**Background**

A rental firm supplies lifting automated guided carts to warehouses and assembly plants. Each cart drives under a standing rack, lifts it, carries it and sets it down. Units change customers every few months, travel by van and get hard use from people who did not choose them. About 100 are needed a year.

**Goals**

- Carry and lift 1,000 kg, its centre up to 150 mm from the cart's middle and 1 m above the floor.
- Lift by 50 mm within 8 s, with rack feet at least 20 mm clear of the floor.
- Travel laden at 0.5 m/s or more, and turn on the spot within a 1.4 m circle.
- Work for 6 hours on a charge.
- Let one technician change the battery in 15 minutes, and one person set a stranded load down by hand in 5 minutes.

**Constraints**

- Racks: legs 1,000 mm apart; underside 390 mm above the floor, with two 24 mm locating holes, 20 mm deep, 650 mm apart across the cart.
- Mass: at most 300 kg, for a van's tail lift.
- Supply: 48 V, 1,700 W in all. Charging stations give 50 A through two sprung contacts, 48 mm apart and 232 mm above the floor, that reach 40 mm inside the cart's end line.
- Floor: level, dry concrete with filled joints and gentle humps or dips of up to 10 mm.
- Surroundings: indoors, 5 to 40 °C, dusty, with people on foot.
- Safety: ISO 3691-4.
- Maker: a builder of handling equipment that cuts, folds, welds, machines, paints and assembles. Its suppliers offer castings, forgings, extrusions, mouldings, gears, springs, heat treatment, plating, electronics and cable sets.

The designer's answer:

## What the racks and the floor ask

The payload weighs 9.81 kN, and the deck about 0.5 kN more. If two diagonal lifting points take it all, with the load 150 mm off centre towards one, that one bears 9.81/2 × (1 + 150/465) + 0.25 = 6.7 kN. The laden cart weighs about 12.3 kN. At 2% rolling resistance it needs 245 N to keep moving.

## Lifting 1,000 kg in a 390 mm gap

1. **Four screw jacks, one near each corner.** A scissor with 600 mm arms and 100 mm between its pins when low needs 10.3 kN / tan 9.6° = 61 kN from its actuator, and fills the space that the battery needs. Four screws, 710 × 600 mm apart, leave the middle free.

2. **One motor and an H of shafts.** Four motors would need electronic synchronising, and one failure would rack the deck. Here one 750 W servo drives a 5:1 gearbox, two cross shafts, two mitre gearboxes and four line shafts. The far jacks stand turned round, so the mitre boxes are of opposite hand. Jaw couplings at both ends of each shaft take up the welded frame's offsets.

3. **Worm jacks with a turning nut.** A four-start worm and a 28-tooth wheel give 7:1, and the screw is Tr30 × 6.
   - Speed: 2,800 rpm / 35 × 6 mm = 8 mm/s.
   - Force: 2.39 N m × 35 × 0.22 × 2π / 6 mm = 19 kN, against 10.3 kN. The efficiency of 0.22 is an estimate.
   - Thread pressure: 6.7 kN over 7.3 full turns is 3.6 MPa on phosphor bronze.
   - The 4° lead angle holds the load without the brake as long as the thread's friction stays above 0.07.

4. **Height, from the floor up.** Caster 127, pad 15, milled shelf 9, jack and screw head to the deck's underside 186, deck 35, locating pins 8: 380 mm. The pins pass 10 mm under the rack. The deck rises from 372 to 427 mm and lifts the rack 37 mm. The 20 mm pins have 16 mm tips, so they find a 24 mm hole from 4 mm off.

## Carrying the load and keeping grip

5. **Casters carry, drive wheels only drive.** Each twin-wheel caster swivels 36 mm from its jack in plan, so little of the payload crosses the middle of the frame. Drive wheels fixed to the same frame would hang free over a dip.

6. **Each drive wheel on a sprung arm.** Two springs of 2.6 N/mm, compressed 67 mm, give 175 N each. At 315 and 360 mm from the pivot, against the wheel's 180 mm, they press it down with 656 N. The unit's own weight brings this to about 780 N, empty or laden. A 10 mm dip leaves about 600 N.

7. **Grip limits the drive.** At a friction of 0.45, two wheels pass 700 N to the floor, or 35 N m each. The arms pivot ahead of the wheels and 100 mm up, so braking ahead or driving astern eases each wheel to 780 / (1 + 0.45 × 100/180) = 624 N, and the grip to 560 N. A 400 W servo gives 1.27 × 40 × 0.9 = 45.7 N m. At 2,300 rpm the 200 mm wheel runs at 0.6 m/s.

8. **Round corners.** A square-cornered 1,100 × 900 mm cart sweeps 1,421 mm as it turns. With 130 mm shell corners inside a 12 mm bumper it sweeps 1,261 mm.

## A frame that is true where it must be

9. **Welded S235 plate.** A 6 mm base, 5 mm ribs and two 10 mm shelves suit laser cutting at 100 a year. Welding moves them, so the shelves' seats for jacks and guides are milled afterwards in one clamping, and the arm pivots are reamed in line.

10. **A 35 mm deck of 6061 aluminium.** A steel plate of equal stiffness would be 24 mm thick and weigh about 90 kg, twice the solid aluminium. Pockets leave a 7 mm skin, and the side rails stay solid. The estimated sag is 0.8 mm, so each screw head sits on a spherical washer. Four 24 mm posts in 25 mm bushes stop the deck after 0.5 mm of side play, so braking cannot bend the screws further.

11. **A separate shell.** It is 1.5 mm sheet on ten screws and carries lights, emergency stops, bumpers and their junction boxes. The other controls stand on the frame behind windows. The charging contacts lie 28 mm inside the bumper line, within the station's reach.

## Power, people and cables

12. **A 48 V, 50 Ah battery** holds 2.4 kWh, which allows an average of 400 W for 6 hours. Laden travel takes 245 N × 0.6 m/s = 147 W at the wheels, before losses and controls.

13. **Stopping.** A laser scanner at each end sees 170°. Braking ahead at 560 N of grip takes 0.40 m, and 0.52 m with the drive wheels in 10 mm dips, so a 0.6 m field leaves only 0.20 or 0.08 m for reaction. Before release the response times must be added up and the field lengthened to suit. A safety relay reads scanners, bumpers, stop buttons and speed. It cuts drive power and torque and sets the brakes.

14. **Cables and grease.** From the rear to the middle, power and the drive contactor's control lead run along one web, the other signals along the second. The drive motors' cables are clamped on the arms and cross to the frame near the pivots. One plug at each end frees the shell. Four nylon lines lead grease from nipples on the control trays to the jacks.

## Making

- Frame, arms, brackets, panels and shell: mostly laser-cut, then folded, rolled or welded as needed.
- Jack housings: sand-cast iron, 400 a year, bored. Covers: turned from cast bar.
- Screws, nuts, shafts, posts and pins: turned. Worms and posts are also hardened and ground.
- Deck: milled plate. Lamp housings: moulded in a plain two-part tool.
- Bought: gearmotors, mitre boxes, worm wheels, bearings, couplings, casters, drive wheels, battery, safety devices and controls.

## Assembly and service

1. Weld, machine and coat the frame.
2. Fit drive units, casters and springs, then scanners and drive electronics.
3. Bolt down the gearboxes and the finished jacks. Wind the heads level, then drop in the shafts with their coupling hubs slid back.
4. Fit guides, limit switches, panels, trays, cables and battery.
5. Lower the wired shell, then the deck with its posts. Close the hatch.

The battery comes out through the hatch after eight hatch screws, four strap screws and its leads. To set a load down, the key is turned to service and the brake-release button at the rear is held, which needs a live battery or the portable pack; a 13 mm socket on an extension goes through a port in either end wall on to a worm. The full stroke takes 64 turns.

## Check against the brief

- **Payload:** missed in one case. With the load 150 mm off centre on an even floor, a caster bears up to about 4.8 kN of its 5.9 kN rating. If the cart rocks on two diagonal casters, a central load puts 5.4 kN on each, but one 150 mm towards a corner puts up to about 7.4 kN there, with the casters trailing the worst way. Twist in the frame should relieve it; this must be tested. Braking ahead can add 560 N × 1 m / 0.97 m, and 0.16 kN shed by the drive wheels, = 0.7 kN, so casters rated for at least 850 kg each must replace these; wider or taller ones may cost turning torque or height.
- **Lift:** met by these sums, to be measured under a laden rack; 50 mm in 6.3 s and the full 55 mm in 6.9 s. The feet are 36 mm clear after sag, 26 with the cart in a 10 mm dip, and 22 with just one side in it: the feet lie outside the casters, which are 580 mm apart, and sink 10 × 790/580 = 14 mm. A deck 5 mm lower with a stroke of 50 mm would leave only 12 of the 20 mm there. Pick-up places must be flat, as the pins have only 10 mm of room. Can the buyer keep them so?
- **Speed:** met; 0.6 m/s.
- **Turning:** the circle is met at 1,261 mm. The torque is to be tested: laden casters may need 190 N m, and with one wheel driving astern, an even pair gives 202 N m on the level but only 155 N m in 10 mm dips. The arms need stronger springs to close that gap.
- **Rack fit:** met at flat pick-up places; 900 mm wide, 50 mm free each side.
- **Floor:** the drive arms' 15 mm of travel either way covers a 10 mm hump or dip; turning and caster load there are to be tested, and stronger casters and arm springs fitted, as above.
- **Mass:** about 250 kg by estimate; to be weighed.
- **Supply:** to be tested. Rated outputs add up to 2 × 400 + 750 + 150 = 1,700 W, which leaves nothing for losses, so the computer never runs lift and drive together. At an assumed efficiency of 80%, driving then takes (800 + 150) / 0.8 = 1,190 W and lifting (750 + 150) / 0.8 = 1,125 W. The contacts match the station.
- **Setting down by hand:** to be tested for time. With a flat battery the brakes stay shut, so each cart comes with a portable 48 V pack of 5 A and 100 Wh, which feeds them through the service socket with the isolator off. Converter and main contactor draw at most 150 / 0.9 + 6 = 173 W, or 14.4 Wh in 5 minutes. At 2 s a turn, 64 turns take 2.1 minutes.
- **Six hours, battery change, dust and heat:** to be tested.
- **ISO 3691-4:** missed by the cart alone. No scanner watches the sides, and the deck closes to 13 mm above the shell. Load stations and turning places must be marked as hazard zones, and the whole installation assessed. A safety scanner in each side wall, with fields that leave out the rack's legs, must stop a turn when someone is near, and a folding bellows round the deck must keep hands out of the gap; room for both has to be worked out.
- **Repair:** the shell comes off only after the deck. I accept this for a closed top.

The model that follows does not have the stronger casters and arm springs, longer scanner fields, side scanners and bellows yet. They hold up its release; the portable pack need only be ready by delivery.

design.py (build123d, millimetres) builds the pieces and their assembly, and ends with product, the parts list, where each made piece names the folder of its shop programs. Its other words: bodies: what moves as one, the first standing still; joins: how the copies of a body hold; joints: a tree, each at 0 in the pose drawn; stops: copies that meet at the end of a range; couples: gears, screws, belts and cables; rolls: how it runs on the floor; springs: their two ends; cables: drawn only; order: each copy with the way it comes from, and how far; show: about six seconds of the product at work; along: threaded on before the wire is fixed; carries: the load of its use; yearly: how many are made in a year; spec: the ratings, loads, sizes and flows of such a product; drives: what moves each axis; tools: tool points with their payload. Part 1 of 4:

FILE: design.py
"""Lifting automated guided cart: 1000 kg, 55 mm of lift on four screws in an H layout, two drive wheels on sprung arms, and a caster under each jack."""

import math

from build123d import *


LENGTH, WIDTH, HEIGHT = 1100, 900, 380
STROKE, PAYLOAD = 55, 1000  # the load's centre lies within 150 mm of the deck's middle, and at most 1 m over the floor
PITCH = {3: 0.5, 4: 0.7, 5: 0.8, 6: 1, 8: 1.25, 10: 1.5, 12: 1.75}  # ISO 261 coarse
TAP_DRILL = {3: 2.5, 4: 3.3, 5: 4.2, 6: 5, 8: 6.8, 10: 8.5, 12: 10.2}
CLEAR = {3: 3.4, 4: 4.5, 5: 5.5, 6: 6.6, 8: 9, 10: 11}  # ISO 273 medium
SUNK = 2.24  # an ISO 10642 head, in diameters
DOWEL = 6
LEAD_IN = 0.5
EDGE_BREAK = 0.3  # on milled edges that a hand meets
POINT = 31  # flank of a 118 degree drill
CENTRE_D = 4  # centre holes, 60 degrees
PRESS = 0.012  # ISO 286 m5 under bearings
UP, DOWN = (Align.CENTER, Align.CENTER, Align.MIN), (Align.CENTER, Align.CENTER, Align.MAX)


def sin(degrees):
    return math.sin(math.radians(degrees))


def cos(degrees):
    return math.cos(math.radians(degrees))


def tan(degrees):
    return math.tan(math.radians(degrees))


def pair(x, y):
    return [(-x, y), (x, y)]


def four(x, y):
    return pair(x, -y) + pair(x, y)


def ring(diameter, count, first=0):
    return [(diameter / 2 * cos(first + k * 360 / count), diameter / 2 * sin(first + k * 360 / count)) for k in range(count)]


def about(centre, spots):
    return [(centre[0] + x, centre[1] + y) for x, y in spots]


# Bumpers
BUMPER_OUT, BUMPER_H, BUMPER_X, BUMPER_R = 12, 24, 316, 8
END_CAP_L, END_CAP_H, END_CAP_R, END_CAP_BEVEL = 14, 26, 7, 5
RAIL_T, RAIL_NECK, RAIL_HEAD, RAIL_SHORT = 4, 11, 14, 16  # dovetail under the rubber
BUMPER_SCREW_X, BOW_SCREWS = 350, 4
GROMMET_HOLE, GROMMET_BORE, GROMMET_OD, GROMMET_LIP, GROMMET_RISE = 6, 4, 9, 1.5, 2
LEAD_SLOT, GROMMET_SLIT = 4.5, 0.2  # the edge's lead is laid in sideways from the skirt, with its plug on

# Shell
HALF_L, HALF_W = LENGTH / 2 - BUMPER_OUT, WIDTH / 2 - BUMPER_OUT
SKIRT_Z, SHELL_TOP, SHELL_T = 35, 324, 1.5
CORNER_R, END_ANGLE, END_FLAT, SEAM_AT = 130, 9, 60, 45
BOW_R = (HALF_W - CORNER_R * (1 - sin(END_ANGLE)) - END_FLAT * cos(END_ANGLE)) / sin(END_ANGLE)
SIDE_X = HALF_L - CORNER_R * cos(END_ANGLE) - END_FLAT * sin(END_ANGLE) - BOW_R * (1 - cos(END_ANGLE))
BEVEL_W, BEVEL_T = 20, 2
BEVEL_RUN = BEVEL_W * cos(45)
WALL_TOP = SHELL_TOP - SHELL_T - BEVEL_RUN
BUMPER_Z = SKIRT_Z + BUMPER_H / 2
SHELL_SCREW_PITCH, SHELL_SCREW_Y = 180, 407
SHELL_SCREW_XS = [k * SHELL_SCREW_PITCH for k in range(-2, 3)]
TOP_OPENING, TOP_OPENING_R = (524, 550), 24
LIGHT_X, LIGHT_PAST, LIGHT_Z, LIGHT_H, LIGHT_R = 368, 25, 233, 52, 8
LENS_T, LENS_LAP = 2, 8
LAMP_DEPTH, LAMP_WALL, LAMP_DRAFT, STRIP_W, STRIP_T = 12, 2, 4, 12, 2
SCAN_Z, SCAN_H, SCAN_ANGLE = 121, 24, 8.6  # scanner slot: 170 degrees of view, and none along the closed sides
TRAY_X, TRAY_Z, TRAY_W, TRAY_H, WINDOW_ANGLE = 490, 232, 460, 78, 7.6  # the controls stand on the frame, behind a window
TRAY_GAP = 6  # the bumper's nuts pass the trays as the shell goes on
STOP_Y, STOP_Z, STOP_PROUD, WALL_SAG = 257, 250, 28, 0.06  # an emergency stop stands proud of each bowed end wall
PORT_HOLE, PORT_HEAD, PORT_TALL, PORT_DEEP, PORT_FINGERS = 22, 26.5, 1.5, 9, 6  # each end wall's crank port, and the plug that is prised out of it

# The shell's outline as runs: a number is a straight, (radius, angle) a left turn. It starts in the middle of the near side.
MID_SIDE = (0, -HALF_W, 0)
CORNER, BOW = (CORNER_R, 90 - END_ANGLE), (BOW_R, 2 * END_ANGLE)
TO_FLAT = [SIDE_X, CORNER]
TO_BOW = TO_FLAT + [END_FLAT]
ROUND_END = [CORNER, END_FLAT, BOW, END_FLAT, CORNER]
SIDE_WALL = (TO_BOW + [BOW, END_FLAT - SEAM_AT], [SEAM_AT, CORNER, 2 * SIDE_X, CORNER, SEAM_AT])
END_WALL = (TO_FLAT + [SEAM_AT], [END_FLAT - SEAM_AT, BOW, END_FLAT - SEAM_AT])
BEVEL = (TO_FLAT + [END_FLAT / 2], [END_FLAT / 2, BOW, END_FLAT, CORNER, 2 * SIDE_X, CORNER, END_FLAT / 2])
BUMPER = ([BUMPER_X + END_CAP_L], [SIDE_X - BUMPER_X - END_CAP_L, *ROUND_END, SIDE_X - BUMPER_X - END_CAP_L])
BUMPER_RAIL = ([BUMPER_X + RAIL_SHORT], [SIDE_X - BUMPER_X - RAIL_SHORT, *ROUND_END, SIDE_X - BUMPER_X - RAIL_SHORT])
BUMPER_SCREWS = [[BUMPER_SCREW_X], TO_FLAT + [SEAM_AT / 2], *(TO_BOW + [(BOW_R, END_ANGLE * (2 * k + 1) / BOW_SCREWS)] for k in range(BOW_SCREWS)),
                 TO_BOW + [BOW, END_FLAT - SEAM_AT / 2], [SIDE_X, *ROUND_END, SIDE_X - BUMPER_SCREW_X]]
BUMPER_LEAD = [BUMPER_X + RAIL_SHORT / 2]
LAMP_LEAD = TO_FLAT + [LIGHT_PAST / 2]

# Deck
PIN_D, PIN_H, PIN_Y, PIN_FLATS = 20, 8, 325, 18
DECK_L, DECK_W, DECK_T, DECK_R, DECK_EDGE = 872, 782, 35, 65, 3
DECK_TOP = HEIGHT - PIN_H
DECK_Z = DECK_TOP - DECK_T  # lowered, it stands 13 over the shell: a pinch point that no sensor guards, so load stations are marked as hazard zones
HATCH_L, HATCH_W, HATCH_T, HATCH_R, HATCH_GAP, HATCH_INSET = 450, 500, 3, 3, 1.5, 7
HATCH_PLATE, HATCH_PLAY = 8, 1  # only its rim is thin: it bears the payload on 200 x 200
HATCH_SCREWS = [(i * (HATCH_L / 2 - HATCH_INSET), j * (HATCH_W / 2 - HATCH_INSET)) for i in (-1, 0, 1) for j in (-1, 0, 1) if i or j]
OPENING_L, OPENING_W, OPENING_R = 422, 472, 12
SCREW_X, SCREW_Y, HEAD_CIRCLE = 355, 300, 60
DECK_SCREWS = [spot for centre in four(SCREW_X, SCREW_Y) for spot in about(centre, ring(HEAD_CIRCLE, 4))]
DECK_COUNTERBORE, DECK_SINK = 14, 10
DECK_SKIN, POCKET_R = 7, 12
POCKETS = [(256, 391, 6, 138), (356, 420, 150, 246)]  # from x, to x, from y, to y; the side rails are solid, and it sags 0.8 under the payload
STUD_L, STUD_NECK = 16, 9.4  # M12 ends of pins and posts
PILOT_DEPTH, HEAD_FLOAT, POST_SEAT = 2, 1, 4  # the head flanges float in their recesses, and the posts are located in theirs

# Frame
BASE_Z, BASE_T, BASE_GAP, RIB_T = 37, 6, 3, 5
FLOOR_Z = BASE_Z + BASE_T
BASE_WINDOWS = [(315, 455, 55, 168)]
RIB_TOP, SHELF_T, SHELF_FROM, SHELF_TO, SHELF_W = 142, 10, 263, 464, 730
SHELF_WINDOWS = [(300, 400, 58, 94), (372, 440, 128, 208)]
FACING, SEAT_ROOM, SEAT_R = 1, 3, 9  # the seats of jacks and guides are milled after welding, in one clamping
SHELF_TOP = RIB_TOP + SHELF_T
SHELF_Z = SHELF_TOP - FACING
BULKHEAD_X, EAR_FROM, EAR_TO = 270, 375, 417
WEB_Y, WEB_TOP, HUMP_W = 200, 132, 40
SLING_X, SLING_Z, SLING_HOLE, SLING_W = 185, 235, 30, 50  # four lifting ears of the webs, under the hatch
GUSSET_YS, GUSSET_L, GUSSET_FOOT, GUSSET_KNEE = (-351, -45, 45, 351), 100, 26, (38, 40)  # the casters swivel under the outer ones
TOP_RAIL_L, TOP_RAIL_W, TOP_RAIL_T = 744, 20, 6
TOP_RAIL_Z = SHELL_TOP - SHELL_T - TOP_RAIL_T
PAD_L, PAD_W, PAD_T = 112, 24, 12
PAD_Y, PAD_SCREW_X, PAD_DOWEL_X = WEB_Y + RIB_T / 2, 44, 30
ARM_PAD_T, ROD_PAD_W, ROD_PAD_TO = 12, 32, -118
ARM_PAD_Z = FLOOR_Z + ARM_PAD_T
NUT_NOTCH = 18

# Casters: all four are bolted to the frame, under the jacks, and span 690 x 490 whichever way they trail
CASTER_X, CASTER_Y, CASTER_H, CASTER_OPENING = 390, 290, 127, 204
CASTER_D, CASTER_TREAD, CASTER_TRAIL, CASTER_RACE = 100, 30, 45, 76
CASTER_TREAD_R = 50
CASTER_PLATE, CASTER_PLATE_T, CASTER_HOLES = (125, 100), 6, four(105 / 2, 76 / 2)
CASTER_PAD_T, CASTER_PAD_FROM, TOOL_ROOM = RIB_TOP - CASTER_H, 316, 10

WHEEL_D, WHEEL_W, TRACK, RIM_D, WHEEL_WEB = 200, 50, 720, 170, 12
AXLE_Z = WHEEL_D / 2
WHEEL_SEAT_Y, WHEEL_PILOT, WHEEL_HOLES = 345, 32, ring(48, 6, 30)
ARM_Y, ARM_T, ARM_L, ARM_HEAD, ARM_EYE, ARM_TAIL = 312.5, 15, 180, 100, 72, 106
SWING = 4.78  # a hump or hollow of 15 mm under a drive wheel
GEARBOX, GEARBOX_W, GEARBOX_SPIGOT, GEARBOX_HOLES = 90, 88, 70, four(36, 36)
GEARBOX_Y = ARM_Y - ARM_T / 2
DRIVE_MOTOR_X, DRIVE_MOTOR_Y = -62, GEARBOX_Y - GEARBOX_W / 2
DRIVE_MOTOR = (60, 76, 36, 24)  # frame; lengths of stator, brake and encoder
DRIVE_RATIO = 40
SOCKET_RISE, POWER_SOCKET_Y, ENCODER_SOCKET_Y = 22, -12, 12
CABLE_PLATE_W, CABLE_PLATE_T, CABLE_PLATE_DROP, CABLE_PLATE_SCREWS = 56, 12, 11, pair(16, 0)
MOTOR_CABLE, ENCODER_CABLE, CABLE_SQUEEZE, CLAMP_H, CLAMP_SCREW_X = 8, 6, 0.4, 10, 22
PIVOT_D, BUSH_OD, BUSH_L, BUSH_FLANGE, BUSH_FLANGE_T = 25, 32, 20, 39, 3.5
HUB_D, HUB_L, HUB_PLAY = 44, 54, 1
BLOCK_T, BLOCK_HEAD, BLOCK_FROM, BLOCK_HEEL = 15, 42, -28, 45
BLOCK_OFF = HUB_L / 2 + BUSH_FLANGE_T + HUB_PLAY / 2 + BLOCK_T / 2
BLOCK_YS = [side * ARM_Y + off for side in (-1, 1) for off in (-BLOCK_OFF, BLOCK_OFF)]
PIVOT_L, RUNNING_PLAY = 2 * BLOCK_OFF + BLOCK_T, 0.04
SPRING_XS, SPRING_OD, SPRING_WIRE, SPRING_COILS, SPRING_FREE, SPRING_FITTED = (-135, -180), 34, 3.2, 14, 167, 100
SEAT_Z, SEAT_T, SEAT_W, SEAT_TO, SEAT_SINK, SEAT_SLOT, SEAT_WELD = 92, 20, 39, -204, 2, (22, 15), 8
SPRING_Z = SEAT_Z + SEAT_T - SEAT_SINK
CUP_NOSE_D, CUP_T, ROD_L = 24, 5, 250  # the nuts start on the rods while the springs are still free
CUP_NOSE = SPRING_FITTED - (ARM_L - SPRING_XS[1] + CUP_NOSE_D / 2) * tan(SWING + 0.03)  # it meets the seat at the end of the swing
GUARD_R, GUARD_RISE, GUARD_FOOT, GUARD_W, GUARD_Y = 112, 69, 136, 60, 365
GUARD_SCREWS = four(127, 16)
WHEEL_OPENING, MOTOR_OPENING = (-108, 108, 214, 400), (-212, -90, 224, 294)

# Lift train
SHAFT_Z, GEAR_AXIS_H, GEAR_FOOT_T = 241, 45, 8
BRIDGE_T, BRIDGE_L, BRIDGE_W = 8, 620, 108
BRIDGE_TOP = SHAFT_Z - GEAR_AXIS_H
BRIDGE_Z = BRIDGE_TOP - BRIDGE_T
GEAR_HOLES = four(39, 39)
SHAFT_D, SHAFT_BAR, SLIP, STUB_END, SHAFT_GAP, BOSS_END = 16, 19, 0.02, 75, 16, 48
KEY_W, KEY_L, KEY_DEPTH, KEY_BACK, HUB_KEYWAY = 5, 16, 3, 11, 2.3  # DIN 6885
COUPLING_D, COUPLING_L, SPIDER_T, SPIDER_CORE, JAWS = 40, 55, 12, 21, 3  # jaw coupling, size 19
HUB_SLIDE = 15  # a link shaft's hubs slide back so far, and it then lifts out between its bolted neighbours
LIFT_MOTOR, LIFT_MOTOR_X, LIFT_RATIO = (80, 100, 42, 26), 70, 5

# Screw jack, with heights from its foot
MODULE, TEETH, STARTS, LEAD_ANGLE, BACKLASH, WORM_Y = 2, 28, 4, 17, 0.15, 43
WORM_LEAD = STARTS * math.pi * MODULE / cos(LEAD_ANGLE)
WORM_PITCH_D, WHEEL_PITCH_D = STARTS * MODULE / sin(LEAD_ANGLE), TEETH * MODULE / cos(LEAD_ANGLE)
WORM_OD, WORM_ROOT = WORM_PITCH_D + 2 * MODULE, WORM_PITCH_D - 2.5 * MODULE
WORM_FLANK = math.degrees(math.atan(tan(20) / cos(LEAD_ANGLE)))
WORM_GROOVE = WORM_LEAD / STARTS / 2 + BACKLASH - 2.5 * MODULE * tan(WORM_FLANK)  # width of the groove's floor
WORM_L, WORM_SHOULDER, WORM_Z = 36, 22, SHAFT_Z - SHELF_Z
LINE_Y = SCREW_Y - WORM_Y
CRANK_FLATS, CRANK_L, WORM_TIP = 13, 14, 2  # the worm's outer end takes a 13 mm socket: 64 turns by hand set the load down
BEARING_BORE, BEARING_OD, BEARING_W, BEARING_X = 17, 35, 10, 28  # 6003, with clearance C3 for its press fit
BEARING_SEAT = BEARING_OD  # ISO 286 H7: only the ring that turns is tight
CLIP_GROOVE, CLIP_SLOT, CLIP_T, SEAL_W = 37, 1.6, 1.5, 7  # DIN 472
THRUST_BORE, THRUST_OD, THRUST_H, THRUST_SEAT = 40, 60, 13, 61  # 51108
THRUST_SPAN, NUT_L, NUT_THREAD_L, JOURNAL_L = 28, 72, 52, 10
FACE_W, WHEEL_BORE, WHEEL_PRESS, NUT_COLLAR = 18, 44, 0.05, 54  # ISO 286 H7/s6 keeps the wheel on its collar against the worm's thrust
NUT_KEY_W, NUT_KEY_DEPTH, WHEEL_KEYWAY = 4, 2.5, 1.8  # DIN 6885, a small size as the nut is hollow
GREASE_HOLE, GREASE_Z = 3, 11.5  # from the gear chamber through the nut to its thread
THRUST_Z = WORM_Z - THRUST_SPAN / 2 - THRUST_H
TR_D, TR_PITCH, TR_GAP, TR_PLAY = 30, 6, 0.5, 0.3  # ISO 2904 Tr30 x 6
TR_CORE, TR_MINOR = TR_D - TR_PITCH - 2 * TR_GAP, TR_D - TR_PITCH
TR_CHAMFER = 4  # both ends of each thread are chamfered at 45 degrees to past its root, so that the ridge leaves no feather edge
TR_GROOVE = TR_PITCH / 2 + TR_PLAY / 2 - (TR_PITCH / 2 + 2 * TR_GAP) * tan(15)  # width of the groove's floor, in screw and nut
LIMIT_AT, OVERTRAVEL = 5.5, 6  # past each end of the stroke: the axes of the final limit switches, which trip 2 sooner, and the hard stops
HOUSING_H, DRUM_D, DRUM_FROM, PEDESTAL_D, PEDESTAL_H, TAIL_ROOM, BOSS_D = 121, 88, 65, 58, 45, 44, 50
CHAMBER_D, COVER_SPIGOT, COVER_T, COVER_TOP, COVER_NECK, COVER_SHOULDER, SCREW_PASSAGE = 68, 12, 8, 142, 44, 16, 31.5
COVER_HOLES = ring(78, 4, 45)
FOOT_L, FOOT_FROM, FOOT_TO, FOOT_T, FOOT_SEAT, DRAFT = 144, -43, 33, 14, 11, 1
FOOT_HOLES, FOOT_DOWELS = pair(61, -30) + pair(61, 14), pair(61, -8)
TAIL_Z, SHOULDER_Z = THRUST_Z - JOURNAL_L - STROKE - OVERTRAVEL, COVER_TOP + OVERTRAVEL
STOP_D, STOP_T, STOP_SCREW = 43, 8, 10
TAIL_HOLE = 48  # the caster's plate closes it from below
HEAD_D, HEAD_T, HEAD_HUB, HEAD_STEP, SPIGOT_D, SPIGOT_L, CROSS_PIN_Z = 80, 14, 40, 50, 16, 38, 16
SWIVEL_D, SWIVEL_H, SWIVEL_R, BALL_BORE, CONE_BORE, CONE_MOUTH, CONE_H = 30, 9.1, 22, 17, 19, 26, 6.2  # DIN 6319 C 17 on D 19
SWIVEL_PLAY = 1  # round spigot, cross pin and washers: the head rocks and shifts on its screw as the deck sags
HEAD_H = DECK_Z + PILOT_DEPTH - SHELF_Z - SHOULDER_Z
SPIRAL_Z, SPIRAL_TOP = HOUSING_H + COVER_SHOULDER, SHOULDER_Z + HEAD_H - HEAD_T
GREASE_PORT = (0, WORM_Y + BOSS_D / 2 + BOSS_END * tan(DRAFT), WORM_Z)
FITTING_L, GREASE_AT = 18, pair(109, -28)

# Guides and lift switches
GUIDE_X, GUIDE_Y, GUIDE_H, GUIDE_D, GUIDE_FLANGE, GUIDE_FLANGE_T, GUIDE_BORE = 320, 165, 164, 44, 74, 8, 27
GUIDE_SPIGOT, GUIDE_SPIGOT_H, GUIDE_HOLES = 34, 3, ring(60, 4)
POST_D, POST_L, POST_FLATS, POST_COLLAR, GUIDE_BUSH_L = 25, 115, 22, 6, 25
GUIDE_PLAY = 1  # the laden deck splays each post by 0.2 at its bush, and by 0.4 when raised
BRACKET_T = 3
SWITCH_X, SWITCH_Y, SWITCH_GAP, SWITCH_L = 40, -188, 2, 55  # on the bridge, where they are set through the hatch
SWITCH_BRACKET_HOLES = [(18, 0), (34, 0)]
FLAG_X, FLAG_Y, FLAG_Z, FLAG_W, FLAG_TAB, FLAG_FOOT = 73, -218, 240, 30, 20, 50
FLAG_HOLES = [(28, 0), (42, 0)]

# Battery and electrics
BATTERY_X, BATTERY_L, BATTERY_W, BATTERY_H, BATTERY_PLINTH = -128, 140, 344, 262, 16
BATTERY_PLUGS = {"plus": (95, 212), "minus": (-85, 212), "bus": (140, 150)}
STRAP_T, STRAP_W, STRAP_FOOT, STRAP_SCREW_X, STRAP_SCREW_Y = 2, 50, 202, 14, 191
STRAP_SCREWS = four(STRAP_SCREW_X, STRAP_SCREW_Y)
STRAP_PAD_FROM, STRAP_PAD_TO, STRAP_PAD_T = 182, 212, 8  # on the webs, above the looms
FOAM, FOAM_GAP = (50, 120, 6), 4  # the pad under the strap is squeezed by a third
STRAP_Z = WEB_TOP + STRAP_PAD_T
STRAP_H = FLOOR_Z + BATTERY_H + FOAM_GAP - STRAP_Z
PANEL_T, EAR_T, PANEL_STANDOFF, BOARD_STANDOFF = 5, 3, 20, 10
DRIVE_PANEL_X, DRIVE_PANEL, DRIVE_PANEL_SCREWS, PANEL_WINDOW = 161, (198, 380), four(90, 180), (184, 344)
END_PANEL_X, END_PANEL, END_PANEL_SCREWS = 349, (132, 276), four(55, 106)
DRIVE_PANEL_Z, END_PANEL_Z = FLOOR_Z + PANEL_T, SHELF_TOP + PANEL_STANDOFF + PANEL_T
# Each unit on ears: length, width, height, and its terminals on top
DRIVER = (130, 36, 90, {"supply": (-52, 0), "motor": (-26, 0), "encoder": (0, 0), "control": (26, 0), "torque off": (52, 0)})
SPLITTER = (66, 40, 34, {"plus": (-23, -10), "minus": (-23, 10), "near": (-2, -10), "lift": (22, -10), "far": (22, 10), "return": (-2, 10)})
SAFETY_RELAY = (72, 62, 70, {name: (18 * (k % 4) - 27, 21 * (k // 4) - 21) for k, name in enumerate(
    ("near copy", "near encoder", "near", "lift", "contactor", "low limit", "high limit", "far", "loops", "far copy", "far encoder"))})
CONVERTER = (120, 60, 30, {"plus": (-48, -14), "minus": (-48, 14), "out": (48, 14)})
COMPUTER = (96, 130, 50, {"supply": (-34, 48), "network": (0, 48), "screen": (34, 48), "speaker": (34, -48)})
NETWORK = (96, 60, 30, {"computer": (0, -16), "reader": (-34, -16), "front scanner": (34, -16), "rear scanner": (-34, 16), "antenna": (0, 16), "supply": (34, 16)})
FUSE = (76, 26, 26, {"in": (25, 0), "out": (-25, 0)})
CHARGE_FUSE = (66, 20, 26, {"in": (25, 0), "out": (-25, 0)})
CHARGE_DIODE = (60, 26, 22, {"out": (-22, 0), "plates": (4, 0), "socket": (22, 0)})
CONTROL_FUSES = (66, 20, 26, {"key out": (-25, 0), "key in": (-8, 0), "converter in": (8, 0), "converter out": (25, 0)})
MINUS_BAR = (76, 26, 22, {"service": (-30, 0), "battery": (-15, 0), "drives": (0, 0), "charge": (15, 0), "coil": (30, 0)})
CONTACTOR = (44, 44, 54, {"in": (-13, -12), "out": (13, -12), "feed": (-14, 2), "tap": (14, 2), "coil": (-7, 14), "return": (7, 14)})
RESISTOR = (44, 18, 16, {"a": (-14, 0), "b": (14, 0)})
JUNCTION = (130, 42, 22, {name: (-50 + 20 * (k // 2), 20 * (k % 2) - 10) for k, name in enumerate(
    ("shell", "spare 1", "scanner", "aux 1", "aux 2", "aux 3", "data", "reset", "trunk", "start", "spare 2", "spare 3"))})
SHELL_BOX = (94, 30, 18, {"left lamp": (-36, 0), "stop": (-18, 0), "trunk": (0, 0), "bumper": (18, 0), "right lamp": (36, 0)})
GYRO = (26, 22, 12, {"lead": (0, 0)})
PLUG_D, PLUG_H, EAR_OUT = 13, 10, 6
# Where they stand on their panels: x, y, angle
DRIVERS_AT = [(0, -165, 0), (0, -118, 0), (0, 165, 0)]
SPLITTER_AT, SAFETY_RELAY_AT, CONVERTER_AT, BOARD_AT = (-48, -64, 0), (48, -65, 0), (0, 0, 0), (0, 89, 0)
COMPUTER_AT, NETWORK_AT = (0, -34, 0), (0, 68, 0)
FUSE_AT, CONTROL_FUSES_AT, MINUS_BAR_AT, RESISTOR_AT = (46, 51, 90), (0, 124, 0), (46, -51, 90), (-16, -18, 0)
CHARGE_FUSE_AT, CHARGE_DIODE_AT = (0, -124, 0), (-8, -97, 0)
CONTACTORS_AT = [(-16, 84, 0), (-16, -58, 0), (-16, 22, 0)]  # main, drives, charge
JUNCTION_X, SHELL_BOX_X = 441, 282
BOARD_L, BOARD_W, BOARD_T, BOARD_HOLES = 150, 100, 1.6, four(70, 45)
BOARD_PLUGS = {"supply": (54, -41), "near": (-52, -41), "lift": (-27, -41), "safety": (12, -41), "far": (-52, 41), "rear": (-14, 41), "front": (30, 41),
               "computer": (60, 18), "battery": (-62, 14), "gyro": (-62, -14)}
READER, READER_H, READER_TOP, READER_SCREWS, READER_HOLE = 46, 42, 96, pair(15, 0), 56
READER_BRIDGE_HALF, READER_FOOT, READER_FEET, GYRO_AT = 60, 84, four(15, 75), (0, 34, 0)
SCANNER_X, SCANNER, SCANNER_FROM, SCANNER_SCREWS, SCANNER_FEET = 466, 60, 13, pair(20, 36), [(14, -38), (14, 38)]
LOOM_Z, LOOM_D, CLIP_XS, CLIP_EAR = 100, 20, (-190, -70), 20
BUTTON_HOLE, START_AT, RESET_AT = 22.3, 130, 96  # IEC 60947-5-1 panel hole
RELEASE_AT, KEY_AT, ISOLATOR_AT, SCREEN_AT, SPEAKER_AT = -85, -122, -172, -30, -160
SCREEN_GLASS, SCREEN_SCREWS, UNIT_SCREWS, CHARGE_FACE, CHARGE_SCREWS, CHARGE_PITCH = (98, 56), four(58, 26), four(24, 24), (96, 56), four(56, 26), 48
SOCKET_AT, SOCKET_D, SOCKET_SCREWS, ANTENNA_AT = 180, 30, [(0, -23), (0, 23)], 180
STAND_Y, STAND_W, STAND_T, STAND_FOOT, STAND_FEET, STAND_SCREW_Y = 216, 24, 5, 58, [(34, 0), (50, 0)], 20
GRILLE = [(0, 0), *ring(18, 6), *ring(36, 12)]

NORMAL = {"X": (1, 0, 0), "-X": (-1, 0, 0), "Y": (0, 1, 0), "-Y": (0, -1, 0), "Z": (0, 0, 1), "-Z": (0, 0, -1)}


def facing(origin, z_way, x_way=None):
    """The place whose own Z (and X) point those ways."""
    return Plane(origin, x_dir=NORMAL.get(x_way, x_way), z_dir=NORMAL.get(z_way, z_way)).location


def after(spot, runs):
    """The x, y and heading that a row of straights and turns leads to."""
    x, y, way = spot
    for run in runs:
        radius, turn = run if isinstance(run, tuple) else (0, 0)
        chord = 2 * radius * sin(abs(turn) / 2) if turn else run
        x, y, way = x + chord * cos(way + turn / 2), y + chord * sin(way + turn / 2), way + turn
    return x, y, way


def beside(spot, off):
    x, y, way = spot
    return x + off * sin(way), y - off * cos(way)


def track(spot, runs, off=0):
    with BuildLine() as line:
        for run in runs:
            end = after(spot, [run])
            if isinstance(run, tuple):
                ThreePointArc(beside(spot, off), beside(after(spot, [(run[0], run[1] / 2)]), off), beside(end, off))
            else:
                Line(beside(spot, off), beside(end, off))
            spot = end
    return line.wire()


def band(spot, runs, left, right):
    """The face between two lines that follow the runs."""
    with BuildSketch() as face:
        with BuildLine():
            add([track(spot, runs, left), track(spot, runs, right)])
            for end in (spot, after(spot, runs)):
                Line(beside(end, left), beside(end, right))
        make_face()
    return face.sketch


def plan(off):
    with BuildSketch() as face:
        with BuildLine():
            add(track((-SIDE_X, -HALF_W, 0), 2 * [2 * SIDE_X, *ROUND_END], off))
        make_face()
    return face.sketch


def on_wall(runs, z, off=0):
    """A place on the shell's wall, its Z outward and its X along the wall."""
    spot = after(MID_SIDE, runs)
    return facing((*beside(spot, off), z), (sin(spot[2]), -cos(spot[2]), 0), (cos(spot[2]), sin(spot[2]), 0))


def on_bow(y, z):
    """A place on the front wall's bow, so far from the cart's middle line."""
    return on_wall(TO_BOW + [(BOW_R, END_ANGLE + math.degrees(math.asin(y / BOW_R)))], z)


def wall_patch(stretch, inner, outer, z, high, corner=0):
    """A slab that follows the shell's outline, centred on height z."""
    lead, runs = stretch
    with BuildPart() as patch:
        extrude(Pos(Z=z - high / 2) * band(after(MID_SIDE, lead), runs, inner, outer), high, dir=(0, 0, 1))
        if corner:
            ends = [beside(after(MID_SIDE, way), (inner + outer) / 2) for way in (lead, lead + runs)]
            fillet([patch.edges().sort_by_distance((*end, z + rise))[0] for end in ends for rise in (-high / 2, high / 2)], corner)
    return patch.part


def light_stretch(more):
    return [LIGHT_X - more], [SIDE_X - LIGHT_X + more, CORNER, LIGHT_PAST + more]


def bow_stretch(angle):
    return TO_BOW + [(BOW_R, END_ANGLE - angle)], [(BOW_R, 2 * angle)]


def outline(points, plane=Plane.XY):
    with BuildSketch(plane) as face:
        with BuildLine():
            Polyline(*points, close=True)
        make_face()
    return face.sketch


def turned(profile):
    """A body of revolution about Z through (diameter, z) corners."""
    with BuildPart() as part:
        revolve(outline([(d / 2, z) for d, z in profile], Plane.XZ), Axis.Z)
    return part.part


def bend(t, angle):
    """A bend of sheet t thick, with an inside radius of t, as a turn of its middle line."""
    return 1.5 * t, angle


def hat(half, high, foot, t):
    """Section of a strap with feet: half and high are its inside, foot is where the feet end."""
    runs = [foot - half - 2 * t, bend(t, 90), high - 3 * t, bend(t, -90)]
    return band((-foot, t / 2, 0), [*runs, 2 * half - 2 * t, *runs[::-1]], -t / 2, t / 2)


def knee(foot, high, t):
    """Section of an angle, with its outer corner at the origin."""
    return band((t / 2, high, -90), [high - 2 * t, bend(t, 90), foot - 2 * t], -t / 2, t / 2)


def box_between(x0, x1, y0, y1):
    return ((x0 + x1) / 2, (y0 + y1) / 2), (x1 - x0, y1 - y0)


def thread_turn(inner, outer, inner_w, outer_w, lead):
    """One turn of a right-hand groove that starts on +X at z = 0; inner and outer are diameters."""
    with BuildPart() as groove:
        with BuildLine():
            Helix(lead, lead, (inner + outer) / 4)
        add(outline([(inner / 2, -inner_w / 2), (outer / 2, -outer_w / 2), (outer / 2, outer_w / 2), (inner / 2, inner_w / 2)], Plane.XZ))
        sweep(is_frenet=True)
    return groove.part


def keyway(z):
    """The keyway at height z of a 16 mm shaft along Z, on its +X side."""
    with BuildPart() as slot:
        with BuildSketch(Plane((SHAFT_D / 2 - KEY_DEPTH, 0, z), x_dir=(0, 0, 1), z_dir=(1, 0, 0))):
            SlotOverall(KEY_L, KEY_W)
        extrude(amount=KEY_W)
    return slot.part


def on_panel(spot):
    return Location((spot[0], spot[1], 0), (0, 0, spot[2]))


def ear_holes(unit, spot=(0, 0, 0)):
    reach = unit[0] / 2 + EAR_OUT
    return about(spot, [(side * reach * cos(spot[2]), side * reach * sin(spot[2])) for side in (-1, 1)])


def both_ends(spots):
    return spots + [(-x, -y) for x, y in spots]


def both_sides(spots):
    return [(x, side * y) for side in (-1, 1) for x, y in spots]


# Tapped holes of the plates, by thread
SPRINGS = both_sides([(x, ARM_Y) for x in SPRING_XS])
STRAP_PAD_TAPS = {6: pair(STRAP_SCREW_X, STRAP_SCREW_Y)}
ROD_PAD_TAPS = {12: [(x, 0) for x in SPRING_XS]}
BASE_TAPS = {5: both_sides(about((0, GUARD_Y), GUARD_SCREWS)) + about((DRIVE_PANEL_X, 0), DRIVE_PANEL_SCREWS) + READER_FEET + both_ends(about((SCANNER_X, 0), SCANNER_FEET))}
JUNCTION_AT = (JUNCTION_X, 0, 90)
STAND_SCREWS = both_sides([(TRAY_X - SHELL_T - x, STAND_Y) for x, _ in STAND_FEET])
SHELF_TAPS = {8: both_sides([(SCREW_X + x, SCREW_Y - y) for x, y in FOOT_HOLES]), 6: both_sides(about((GUIDE_X, GUIDE_Y), GUIDE_HOLES)), 4: ear_holes(JUNCTION, JUNCTION_AT),
              5: about((END_PANEL_X, 0), END_PANEL_SCREWS) + STAND_SCREWS}
SHELF_DOWELS = both_sides([(SCREW_X + x, SCREW_Y - y) for x, y in FOOT_DOWELS])
SHELF_PILOTS, GUIDE_SEAT = both_sides([(GUIDE_X, GUIDE_Y)]), GUIDE_FLANGE + 4
JACK_SEATS, JACK_SEAT = both_sides([(SCREW_X, SCREW_Y - (FOOT_FROM + FOOT_TO) / 2)]), (FOOT_L + 2 * SEAT_ROOM, FOOT_TO - FOOT_FROM + 2 * SEAT_ROOM)
WEB_TAPS = {5: [(x, LOOM_Z + CLIP_EAR - FLOOR_Z) for x in CLIP_XS]}
BRIDGE_TAPS = {6: [spot for y in (-LINE_Y, 0, LINE_Y) for spot in about((0, y), GEAR_HOLES)], 5: [(SWITCH_X, SWITCH_Y + x) for x, _ in SWITCH_BRACKET_HOLES]}
DRIVE_PANEL_UNITS = [*((DRIVER, spot) for spot in DRIVERS_AT), (SPLITTER, SPLITTER_AT), (SAFETY_RELAY, SAFETY_RELAY_AT), (CONVERTER, CONVERTER_AT)]
CONTROL_PANEL_UNITS = [(COMPUTER, COMPUTER_AT), (NETWORK, NETWORK_AT)]
POWER_PANEL_UNITS = [(FUSE, FUSE_AT), (CONTROL_FUSES, CONTROL_FUSES_AT), (MINUS_BAR, MINUS_BAR_AT), (RESISTOR, RESISTOR_AT), *((CONTACTOR, spot) for spot in CONTACTORS_AT),
                     (CHARGE_FUSE, CHARGE_FUSE_AT), (CHARGE_DIODE, CHARGE_DIODE_AT)]
DRIVE_PANEL_TAPS = {4: [hole for unit in DRIVE_PANEL_UNITS for hole in ear_holes(*unit)], 3: about(BOARD_AT, BOARD_HOLES)}
CONTROL_PANEL_TAPS = {4: [hole for unit in CONTROL_PANEL_UNITS for hole in ear_holes(*unit)]}
POWER_PANEL_TAPS = {4: [hole for unit in POWER_PANEL_UNITS for hole in ear_holes(*unit)]}


def holes(sizes):
    """Circles from {diameter: spots}."""
    with BuildSketch() as circles:
        for d, spots in sizes.items():
            with Locations(*spots):
                Circle(d / 2)
    return circles.sketch


# ---------------------------------------------------------------- Shell
ENDS = [Rot(0, 0, 0), Rot(0, 0, 180)]
CORNER_TURNS = [Rot(0, 0, 0), Rot(180, 0, 0), Rot(0, 0, 180), Rot(0, 180, 0)]
STOP_AT, PORT_AT = on_bow(STOP_Y, STOP_Z), on_bow(-LINE_Y, SHAFT_Z)  # the crank port is in line with a worm


def wall_of(stretch):
    return wall_patch(stretch, -SHELL_T, 0, (SKIRT_Z + WALL_TOP) / 2, WALL_TOP - SKIRT_Z)


def make_side_wall():
    with BuildPart() as wall:
        add(wall_of(SIDE_WALL))
        with Locations(*[Pos(Z=LIGHT_Z) * turn for turn in CORNER_TURNS[1:3]]):
            add(wall_patch(light_stretch(0), -3, 2, 0, LIGHT_H, LIGHT_R), mode=Mode.SUBTRACT)
        with Locations(*[end * on_wall(runs, BUMPER_Z) for end in ENDS for runs in BUMPER_SCREWS]):
            Hole(CLEAR[4] / 2, 3)
        with Locations(ENDS[1] * on_wall(BUMPER_LEAD, BUMPER_Z + GROMMET_RISE)):
            Hole(GROMMET_HOLE / 2, 3)
            Box(LEAD_SLOT, BUMPER_H, 4 * SHELL_T, align=(Align.CENTER, Align.MAX, Align.CENTER), mode=Mode.SUBTRACT)
    return wall.part


def make_end_wall():
    with BuildPart() as wall:
        add(wall_of(END_WALL))
        add(wall_patch(bow_stretch(SCAN_ANGLE), -3, 2, SCAN_Z, SCAN_H, 8), mode=Mode.SUBTRACT)
        add(wall_patch(bow_stretch(WINDOW_ANGLE), -3, 2, TRAY_Z, TRAY_H - 2, 6), mode=Mode.SUBTRACT)
        with Locations(*[on_wall(runs, BUMPER_Z) for runs in BUMPER_SCREWS]):
            Hole(CLEAR[4] / 2, 3)
        with Locations(STOP_AT):
            Hole(BUTTON_HOLE / 2, 3)
        with Locations(PORT_AT):
            Hole(PORT_HOLE / 2, 3)
    return wall.part


def swept(stretch, section, z):
    """A section (outward, up) led along a stretch of the shell's outline at height z."""
    lead, runs = stretch
    spot = after(MID_SIDE, lead)
    across = Plane((spot[0], spot[1], z), x_dir=(sin(spot[2]), -cos(spot[2]), 0), z_dir=(-cos(spot[2]), -sin(spot[2]), 0))
    with BuildPart() as part:
        sweep(across * section, Pos(Z=z) * track(spot, runs))
    return part.part


BEVEL_MIDDLE = (-SHELL_T - (BEVEL_W + BEVEL_T) / 2 * cos(45), (BEVEL_W - BEVEL_T) / 2 * cos(45))


def make_bevel_strip():
    with BuildSketch() as section:
        with Locations(BEVEL_MIDDLE):
            Rectangle(BEVEL_W, BEVEL_T, rotation=-45)
    return swept(BEVEL, section.sketch, WALL_TOP)


def make_shell_top():
    with BuildPart() as top:
        with BuildSketch():
            add(plan(-SHELL_T - BEVEL_RUN))
            RectangleRounded(*TOP_OPENING, TOP_OPENING_R, mode=Mode.SUBTRACT)
            add(holes({HEAD_D + 10: four(SCREW_X, SCREW_Y), POST_D + 9: four(GUIDE_X, GUIDE_Y), CLEAR[4]: both_ends(ear_holes(SHELL_BOX, (SHELL_BOX_X, 0, 90))),
                       CLEAR[5]: both_sides([(x, SHELL_SCREW_Y) for x in SHELL_SCREW_XS])}), mode=Mode.SUBTRACT)
        extrude(amount=SHELL_T)
    return top.part


def control_tray(cutouts):
    """A pan with four flanges that follow the bowed wall; z = 0 is the face that carries the controls."""
    t = SHELL_T
    axis_z, inside_r = HALF_L - BOW_R - TRAY_X, BOW_R - t - TRAY_GAP
    side = axis_z + math.sqrt(inside_r ** 2 - (TRAY_W / 2 + t) ** 2)
    with BuildPart() as tray:
        for plane, inside, long, high in ((Plane.XZ, TRAY_W, TRAY_H, side), (Plane.YZ, TRAY_H, TRAY_W, HALF_L - TRAY_X)):
            runs = [high - t, bend(t, 90), inside - 2 * t, bend(t, 90), high - t]
            extrude(plane * band((-(inside + t) / 2, high, -90), runs, -t / 2, t / 2), long / 2 - t, both=True)
        with Locations((0, 0, axis_z)):
            Cylinder(inside_r + 0.001, 2 * TRAY_H, rotation=(90, 0, 0), mode=Mode.INTERSECT)
        shared = holes({BUTTON_HOLE: [(x, 0) for x in (START_AT, RESET_AT)], CLEAR[4]: four(STAND_Y, STAND_SCREW_Y), CLEAR[6]: GREASE_AT})
        extrude(cutouts + shared, t, dir=(0, 0, -1), mode=Mode.SUBTRACT)
    return tray.part


def make_front_tray():
    with BuildSketch() as cutouts:
        add(holes({12.5: [(ANTENNA_AT, 0)], 5: about((SPEAKER_AT, 0), GRILLE),
                   CLEAR[4]: about((SCREEN_AT, 0), SCREEN_SCREWS) + about((SPEAKER_AT, 0), UNIT_SCREWS)}))
        with Locations((SCREEN_AT, 0)):
            RectangleRounded(SCREEN_GLASS[0] + 1, SCREEN_GLASS[1] + 1, 2)
    return control_tray(cutouts.sketch)


def make_rear_tray():
    with BuildSketch() as cutouts:
        add(holes({BUTTON_HOLE: [(x, 0) for x in (RELEASE_AT, KEY_AT)], 46: [(ISOLATOR_AT, 0)], SOCKET_D + 1: [(SOCKET_AT, 0)],
                   CLEAR[4]: CHARGE_SCREWS + about((ISOLATOR_AT, 0), UNIT_SCREWS) + about((SOCKET_AT, 0), SOCKET_SCREWS)}))
        RectangleRounded(CHARGE_FACE[0] + 1, CHARGE_FACE[1] + 1, 4)
    return control_tray(cutouts.sketch)


STAND_TAPS = [(0, 0, TRAY_Z - SHELF_TOP + side * STAND_SCREW_Y) for side in (-1, 1)]


def make_tray_stand():
    with BuildPart() as stand:
        extrude(Plane.XZ * knee(STAND_FOOT, STAND_TAPS[1][2] + 10, STAND_T), STAND_W / 2, both=True)
        extrude(holes({CLEAR[5]: STAND_FEET}), STAND_T, mode=Mode.SUBTRACT)
        extrude(Plane.YZ * holes({4: [spot[1:] for spot in STAND_TAPS]}), STAND_T, mode=Mode.SUBTRACT)
    return stand.part


LENS_BACK = -SHELL_T - LENS_T
LAMP_FLOOR = LENS_BACK - LAMP_DEPTH + LAMP_WALL


def make_lens():
    return wall_patch(light_stretch(LENS_LAP), LENS_BACK, -SHELL_T, 0, LIGHT_H + 2 * LENS_LAP, 6)


def lamp_trough(wall):
    """The housing's hollow, or with a wall its outside. Its sides have draft, and it is open toward the lens."""
    floor, half = LAMP_FLOOR - wall, LIGHT_H / 2 + 1 + wall
    narrow = half - (LENS_BACK - floor) * tan(LAMP_DRAFT)
    with BuildSketch() as section:
        add(outline([(floor, -narrow), (LENS_BACK, -half), (LENS_BACK, half), (floor, narrow)]))
        fillet(section.vertices().group_by(Axis.X)[0], 1.5 + wall)
    with BuildPart() as trough:
        add(swept(light_stretch(1 + wall), section.sketch, 0))
        ends = trough.faces().filter_by(GeomType.PLANE).filter_by(lambda face: abs(face.area - section.sketch.area) < 1)
        fillet([edge for end in ends for edge in end.edges().sort_by(SortBy.LENGTH)[:-1]], 1 + wall)
    return trough.part


def make_lamp_housing():
    with BuildPart() as housing:
        add(lamp_trough(LAMP_WALL))
        add(lamp_trough(0), mode=Mode.SUBTRACT)
        with Locations(on_wall(LAMP_LEAD, 0, LAMP_FLOOR)):
            Hole(3, 2 * LAMP_WALL)
    return housing.part


def make_light_strip():
    return wall_patch(light_stretch(-4), LAMP_FLOOR, LAMP_FLOOR + STRIP_T, 0, STRIP_W)


RAIL_SECTION = [(0, -RAIL_NECK / 2), (RAIL_T - 1, -RAIL_HEAD / 2), (RAIL_T, -RAIL_HEAD / 2), (RAIL_T, RAIL_HEAD / 2), (RAIL_T - 1, RAIL_HEAD / 2), (0, RAIL_NECK / 2)]


def make_bumper_rail():
    with BuildPart() as rail:
        add(swept(BUMPER_RAIL, outline(RAIL_SECTION), 0))
        with Locations(*[on_wall(runs, 0, RAIL_T + 1) for runs in BUMPER_SCREWS]):
            CounterSinkHole(CLEAR[4] / 2, SUNK * 2 + 1, 2 * RAIL_T, 90)
    return rail.part


def end_cap():
    """The moulded end of a safety edge, on the wall's face: Z points outward, and X toward its bevelled tip."""
    with BuildPart() as cap:
        Box(END_CAP_L, END_CAP_H, BUMPER_OUT, align=(Align.MAX, Align.CENTER, Align.MIN))
        fillet(cap.edges().filter_by(Axis.X).group_by(Axis.Z)[-1], END_CAP_R)
        chamfer(cap.edges().group_by(Axis.X)[-1].sort_by(Axis.Z)[1:], END_CAP_BEVEL)
    return cap.part


def make_safety_edge():
    with BuildSketch() as section:
        Rectangle(BUMPER_OUT, BUMPER_H, align=(Align.MIN, Align.CENTER))
        fillet(section.vertices().group_by(Axis.X)[-1], BUMPER_R)
    longer = ([BUMPER_RAIL[0][0] - 1], [BUMPER_RAIL[1][0] + 1, *ROUND_END, BUMPER_RAIL[1][0] + 1])
    with BuildPart() as edge:
        add(swept(BUMPER, section.sketch, 0))
        with Locations(*[facing((BUMPER_X, side * HALF_W, 0), (0, side, 0), "-X") for side in (-1, 1)]):
            add(end_cap())
        add(swept(longer, outline([(-1, -RAIL_NECK / 2), *RAIL_SECTION, (-1, RAIL_NECK / 2)]), 0), mode=Mode.SUBTRACT)
        with Locations(on_wall(BUMPER_LEAD, GROMMET_RISE)):
            Cylinder(GROMMET_OD / 2 + 0.5, GROMMET_LIP, align=UP, mode=Mode.SUBTRACT)  # its lead leaves here
    return edge.part


# ---------------------------------------------------------------- Deck
FLAG_SCREWS = [(FLAG_X, FLAG_Y - x) for x, _ in FLAG_HOLES]
PIN_SPOTS = [(0, -PIN_Y), (0, PIN_Y)]
TAP_DEPTH = {3: 10, 4: 12, 5: 10, 10: 20, 12: 20}  # blind threads


def blind(thread):
    """A blind thread below z = 0, with the drill's depth and point under it."""
    core, full = TAP_DRILL[thread], TAP_DEPTH[thread]
    depth = full + 2 * PITCH[thread]
    return turned([(0, 0), (thread, 0), (thread, -full), (core, -full), (core, -depth), (0, -depth - core / 2 * tan(POINT))])


def deck_pockets():
    return [((i * x, j * y), size) for (x, y), size in (box_between(*pocket) for pocket in POCKETS) for i in (-1, 1) for j in (-1, 1)]

def make_deck():
    with BuildPart() as deck:
        with BuildSketch():
            RectangleRounded(DECK_L, DECK_W, DECK_R)
        extrude(amount=DECK_T)
        fillet(deck.edges().group_by(Axis.Z)[0] + deck.edges().group_by(Axis.Z)[-1], DECK_EDGE)
        with BuildSketch():
            RectangleRounded(OPENING_L, OPENING_W, OPENING_R)
        extrude(amount=DECK_T, mode=Mode.SUBTRACT)
        with BuildSketch(Plane.XY.offset(DECK_T)):
            RectangleRounded(HATCH_L + 2 * HATCH_GAP, HATCH_W + 2 * HATCH_GAP, HATCH_R + HATCH_GAP)
        extrude(amount=-HATCH_T, mode=Mode.SUBTRACT)
        with BuildSketch():
            for centre, size in deck_pockets():
                with Locations(centre):
                    RectangleRounded(*size, POCKET_R)
        extrude(amount=DECK_T - DECK_SKIN, mode=Mode.SUBTRACT)
        chamfer([edge for face in deck.faces().filter_by(Plane.XY) for wire in face.inner_wires() for edge in wire.edges()], EDGE_BREAK)
        extrude(holes({HEAD_D + 2 * HEAD_FLOAT: four(SCREW_X, SCREW_Y)}), PILOT_DEPTH, mode=Mode.SUBTRACT)
        extrude(holes({POST_D: four(GUIDE_X, GUIDE_Y)}), POST_SEAT, mode=Mode.SUBTRACT)
        with Locations(*[(x, y, DECK_T) for x, y in DECK_SCREWS]):
            CounterBoreHole(CLEAR[8] / 2, DECK_COUNTERBORE / 2, DECK_SINK)
        chamfer(deck.edges(Select.LAST).group_by(Axis.Z)[-1], EDGE_BREAK)
        for thread, spots, z, turn in ((3, HATCH_SCREWS, DECK_T - HATCH_T, 0), (12, PIN_SPOTS, DECK_T, 0), (12, four(GUIDE_X, GUIDE_Y), POST_SEAT, 180), (5, FLAG_SCREWS, 0, 180)):
            with Locations(*[Location((x, y, z), (turn, 0, 0)) for x, y in spots]):
                add(blind(thread), mode=Mode.SUBTRACT)
    return deck.part


HATCH_PLUG = (OPENING_L - 2 * HATCH_PLAY, OPENING_W - 2 * HATCH_PLAY, OPENING_R - HATCH_PLAY)


def make_hatch():
    with BuildPart() as hatch:
        with BuildSketch(Plane.XY.offset(HATCH_PLATE)):
            RectangleRounded(HATCH_L, HATCH_W, HATCH_R)
        extrude(amount=-HATCH_T)
        with BuildSketch():
            RectangleRounded(*HATCH_PLUG)
        extrude(amount=HATCH_PLATE - HATCH_T)
        chamfer([edge for face in hatch.faces().filter_by(Plane.XY) for edge in face.outer_wire().edges()], EDGE_BREAK)
        with Locations(*[(x, y, HATCH_PLATE) for x, y in HATCH_SCREWS]):
            CounterSinkHole(CLEAR[3] / 2, SUNK * 1.5, counter_sink_angle=90)
    return hatch.part


STUD = [(0, -STUD_L), (10, -STUD_L), (12, 1 - STUD_L), (12, -3), (STUD_NECK, -3), (STUD_NECK, 0)]
PIN_PROFILE = [*STUD, (PIN_D, 0), (PIN_D, PIN_H - 2), (PIN_D - 4, PIN_H), (0, PIN_H)]


def make_locating_pin():
    with BuildPart() as pin:
        add(turned(PIN_PROFILE))
        with Locations(*[(x, y, 0) for x, y in pair(PIN_FLATS / 2 + 2, 0)]):
            Box(4, PIN_D, PIN_H, align=UP, mode=Mode.SUBTRACT)  # spanner flats
    return pin.part


POST_PILOT, POST_RUN = POST_D - SLIP, POST_D - GUIDE_PLAY
POST_PROFILE = [*STUD, (POST_PILOT - 1, 0), (POST_PILOT, LEAD_IN), (POST_PILOT, POST_COLLAR), (POST_RUN, POST_COLLAR), (POST_RUN, POST_L - 3), (POST_RUN - 3, POST_L), (0, POST_L)]
POST_FLATS_AT = (8, 20)


def make_guide_post():
    with BuildPart() as post:
        add(turned(POST_PROFILE))
        with Locations(*[(x, y, POST_FLATS_AT[0]) for x, y in pair(POST_FLATS / 2 + 2, 0)]):
            Box(4, POST_D, POST_FLATS_AT[1] - POST_FLATS_AT[0], align=UP, mode=Mode.SUBTRACT)  # spanner flats
        add(centre_hole(POST_L), mode=Mode.SUBTRACT)
    return post.part


def make_flag():
    """Built upside down: its foot lies on z = 0."""
    high, reach = DECK_Z - FLAG_Z + FLAG_TAB / 2, FLAG_X - SWITCH_X + FLAG_TAB / 2
    with BuildPart() as flag:
        extrude(Plane.XZ * knee(FLAG_FOOT, high, BRACKET_T), FLAG_W / 2, both=True)
        with Locations((0, 0, high)):
            Box(BRACKET_T, reach, FLAG_TAB, align=(Align.MIN, Align.MIN, Align.MAX))
        extrude(holes({CLEAR[5]: FLAG_HOLES}), BRACKET_T, mode=Mode.SUBTRACT)
    return flag.part


# ---------------------------------------------------------------- Frame
def make_base_plate():
    with BuildPart() as plate:
        with BuildSketch():
            add(plan(-BASE_GAP))
            for (x, y), size in (box_between(*WHEEL_OPENING), box_between(*MOTOR_OPENING)):
                with Locations((x, -y), (x, y)):
                    RectangleRounded(*size, 8, mode=Mode.SUBTRACT)
            with Locations((BATTERY_X, 0)):
                RectangleRounded(BATTERY_L - 2 * BATTERY_PLINTH + 2, BATTERY_W - 2 * BATTERY_PLINTH + 2, 8, mode=Mode.SUBTRACT)
            with Locations((DRIVE_PANEL_X, 0)):
                RectangleRounded(*PANEL_WINDOW, 20, mode=Mode.SUBTRACT)
            add(holes({CASTER_OPENING: four(CASTER_X, CASTER_Y), READER_HOLE: [(0, 0)]}), mode=Mode.SUBTRACT)
            add(holes({NUT_NOTCH: both_ends([beside(after(MID_SIDE, runs), 0) for runs in BUMPER_SCREWS])}), mode=Mode.SUBTRACT)
            add([holes(BASE_TAPS), holes({14: SPRINGS})], mode=Mode.SUBTRACT)
            for centre, size in (box_between(*window) for window in BASE_WINDOWS):
                with Locations(*four(*centre)):
                    RectangleRounded(*size, 20, mode=Mode.SUBTRACT)
        extrude(amount=BASE_T)
    return plate.part


RIB_H = RIB_TOP - FLOOR_Z


def make_bulkhead():
    ear = TOP_RAIL_Z - FLOOR_Z
    half = [(EAR_TO, 0), (EAR_TO, ear), (EAR_TO - TOP_RAIL_W - 4, ear), (EAR_FROM, RIB_H)]
    with BuildPart() as rib:
        with BuildSketch():
            add(outline(half + [(-x, y) for x, y in half[::-1]]))
            with Locations(*pair(124, RIB_H / 2)):
                SlotOverall(100, 46, mode=Mode.SUBTRACT)
        extrude(amount=RIB_T)
    return rib.part


def make_web():
    hump, top, eye = (z - FLOOR_Z for z in (BRIDGE_Z - PAD_T, WEB_TOP, SLING_Z))
    inner, outer = SLING_X - SLING_W / 2, SLING_X + SLING_W / 2
    half = [(BULKHEAD_X, 0), (BULKHEAD_X, RIB_H), (outer + 24, RIB_H), (outer, RIB_H + 30), (outer, eye), (inner, eye), (inner, top), (HUMP_W, top), (HUMP_W / 2, hump - 16), (HUMP_W / 2, hump)]
    with BuildPart() as rib:
        with BuildSketch():
            add(outline(half + [(-x, y) for x, y in half[::-1]]))
            add(holes({SLING_W: pair(SLING_X, eye)}))
            with Locations(*pair(140, 40)):
                SlotOverall(170, 36, mode=Mode.SUBTRACT)
            add(holes({**WEB_TAPS, SLING_HOLE: pair(SLING_X, eye)}), mode=Mode.SUBTRACT)
        extrude(amount=RIB_T)
    return rib.part


def make_gusset():
    with BuildPart() as rib:
        extrude(outline([(0, 0), (GUSSET_FOOT, 0), GUSSET_KNEE, (GUSSET_L, RIB_H - CASTER_PAD_T), (GUSSET_L, RIB_H), (0, RIB_H)]), RIB_T)
    return rib.part


def shelf_plate():
    """The shelf before its seats are milled."""
    with BuildPart() as shelf:
        with BuildSketch():
            with Locations((SHELF_FROM, 0)):
                RectangleRounded(SHELF_TO - SHELF_FROM, SHELF_W, 10, align=(Align.MIN, Align.CENTER))
            for centre, size in (box_between(*window) for window in SHELF_WINDOWS):
                with Locations(*both_sides([centre])):
                    RectangleRounded(*size, 12, mode=Mode.SUBTRACT)
            add([holes(SHELF_TAPS), holes({DOWEL: SHELF_DOWELS, GUIDE_SPIGOT: SHELF_PILOTS, TAIL_HOLE: both_sides([(SCREW_X, SCREW_Y)])})], mode=Mode.SUBTRACT)
        extrude(amount=SHELF_T)
    return shelf.part


def make_shelf():
    with BuildPart() as shelf:
        add(shelf_plate())
        with BuildSketch(Plane.XY.offset(SHELF_T)):
            with Locations(*JACK_SEATS):
                RectangleRounded(*JACK_SEAT, SEAT_R)
            add(holes({GUIDE_SEAT: SHELF_PILOTS}))
        extrude(amount=-FACING, mode=Mode.SUBTRACT)
    return shelf.part


def make_bridge_pad():
    with BuildPart() as pad:
        with BuildSketch():
            Rectangle(PAD_L, PAD_W)
            add(holes({8: pair(PAD_SCREW_X, 0), DOWEL: [(PAD_DOWEL_X, 0)]}), mode=Mode.SUBTRACT)
        extrude(amount=PAD_T)
    return pad.part


def pad_plate(size, thickness, taps):
    """A tapped rectangle: from x, to x, from y, to y."""
    centre, size = box_between(*size)
    with BuildPart() as pad:
        with BuildSketch():
            with Locations(centre):
                Rectangle(*size)
            add(holes(taps), mode=Mode.SUBTRACT)
        extrude(amount=thickness)
    return pad.part


def make_rod_pad():
    return pad_plate((-BULKHEAD_X, ROD_PAD_TO, -ROD_PAD_W / 2, ROD_PAD_W / 2), ARM_PAD_T, ROD_PAD_TAPS)


def make_strap_pad():
    return pad_plate((-STRAP_W / 2, STRAP_W / 2, STRAP_PAD_FROM, STRAP_PAD_TO), STRAP_PAD_T, STRAP_PAD_TAPS)


CASTER_PAD = (CASTER_PAD_FROM, CASTER_X + CASTER_PLATE[0] / 2, CASTER_Y - CASTER_PLATE[1] / 2, GUSSET_YS[-1] - RIB_T / 2)
CASTER_PAD_TAPS = {8: about((CASTER_X, CASTER_Y), CASTER_HOLES)}
CASTER_PAD_ROOM = [(x, y) for x, y in SHELF_TAPS[8] + SHELF_DOWELS if x > CASTER_PAD_FROM and y > 0]  # under the jack's screws and dowel


def make_caster_pad():
    return pad_plate(CASTER_PAD, CASTER_PAD_T, {**CASTER_PAD_TAPS, TOOL_ROOM: CASTER_PAD_ROOM, TAIL_HOLE: [(SCREW_X, SCREW_Y)]})


def make_top_rail():
    with BuildPart() as rail:
        with BuildSketch():
            Rectangle(TOP_RAIL_L, TOP_RAIL_W)
            add(holes({5: [(x, 0) for x in SHELL_SCREW_XS]}), mode=Mode.SUBTRACT)
        extrude(amount=TOP_RAIL_T)
    return rail.part


BRIDGE_DOWELS = both_sides([(PAD_DOWEL_X, PAD_Y)])


def make_bridge():
    with BuildPart() as bridge:
        with BuildSketch():
            RectangleRounded(BRIDGE_W, BRIDGE_L, 8)
            with Locations(*both_sides([(0, 122)])):
                RectangleRounded(56, 116, 16, mode=Mode.SUBTRACT)
            add([holes(BRIDGE_TAPS), holes({CLEAR[8]: four(PAD_SCREW_X, PAD_Y), DOWEL: BRIDGE_DOWELS})], mode=Mode.SUBTRACT)
        extrude(amount=BRIDGE_T)
    return bridge.part
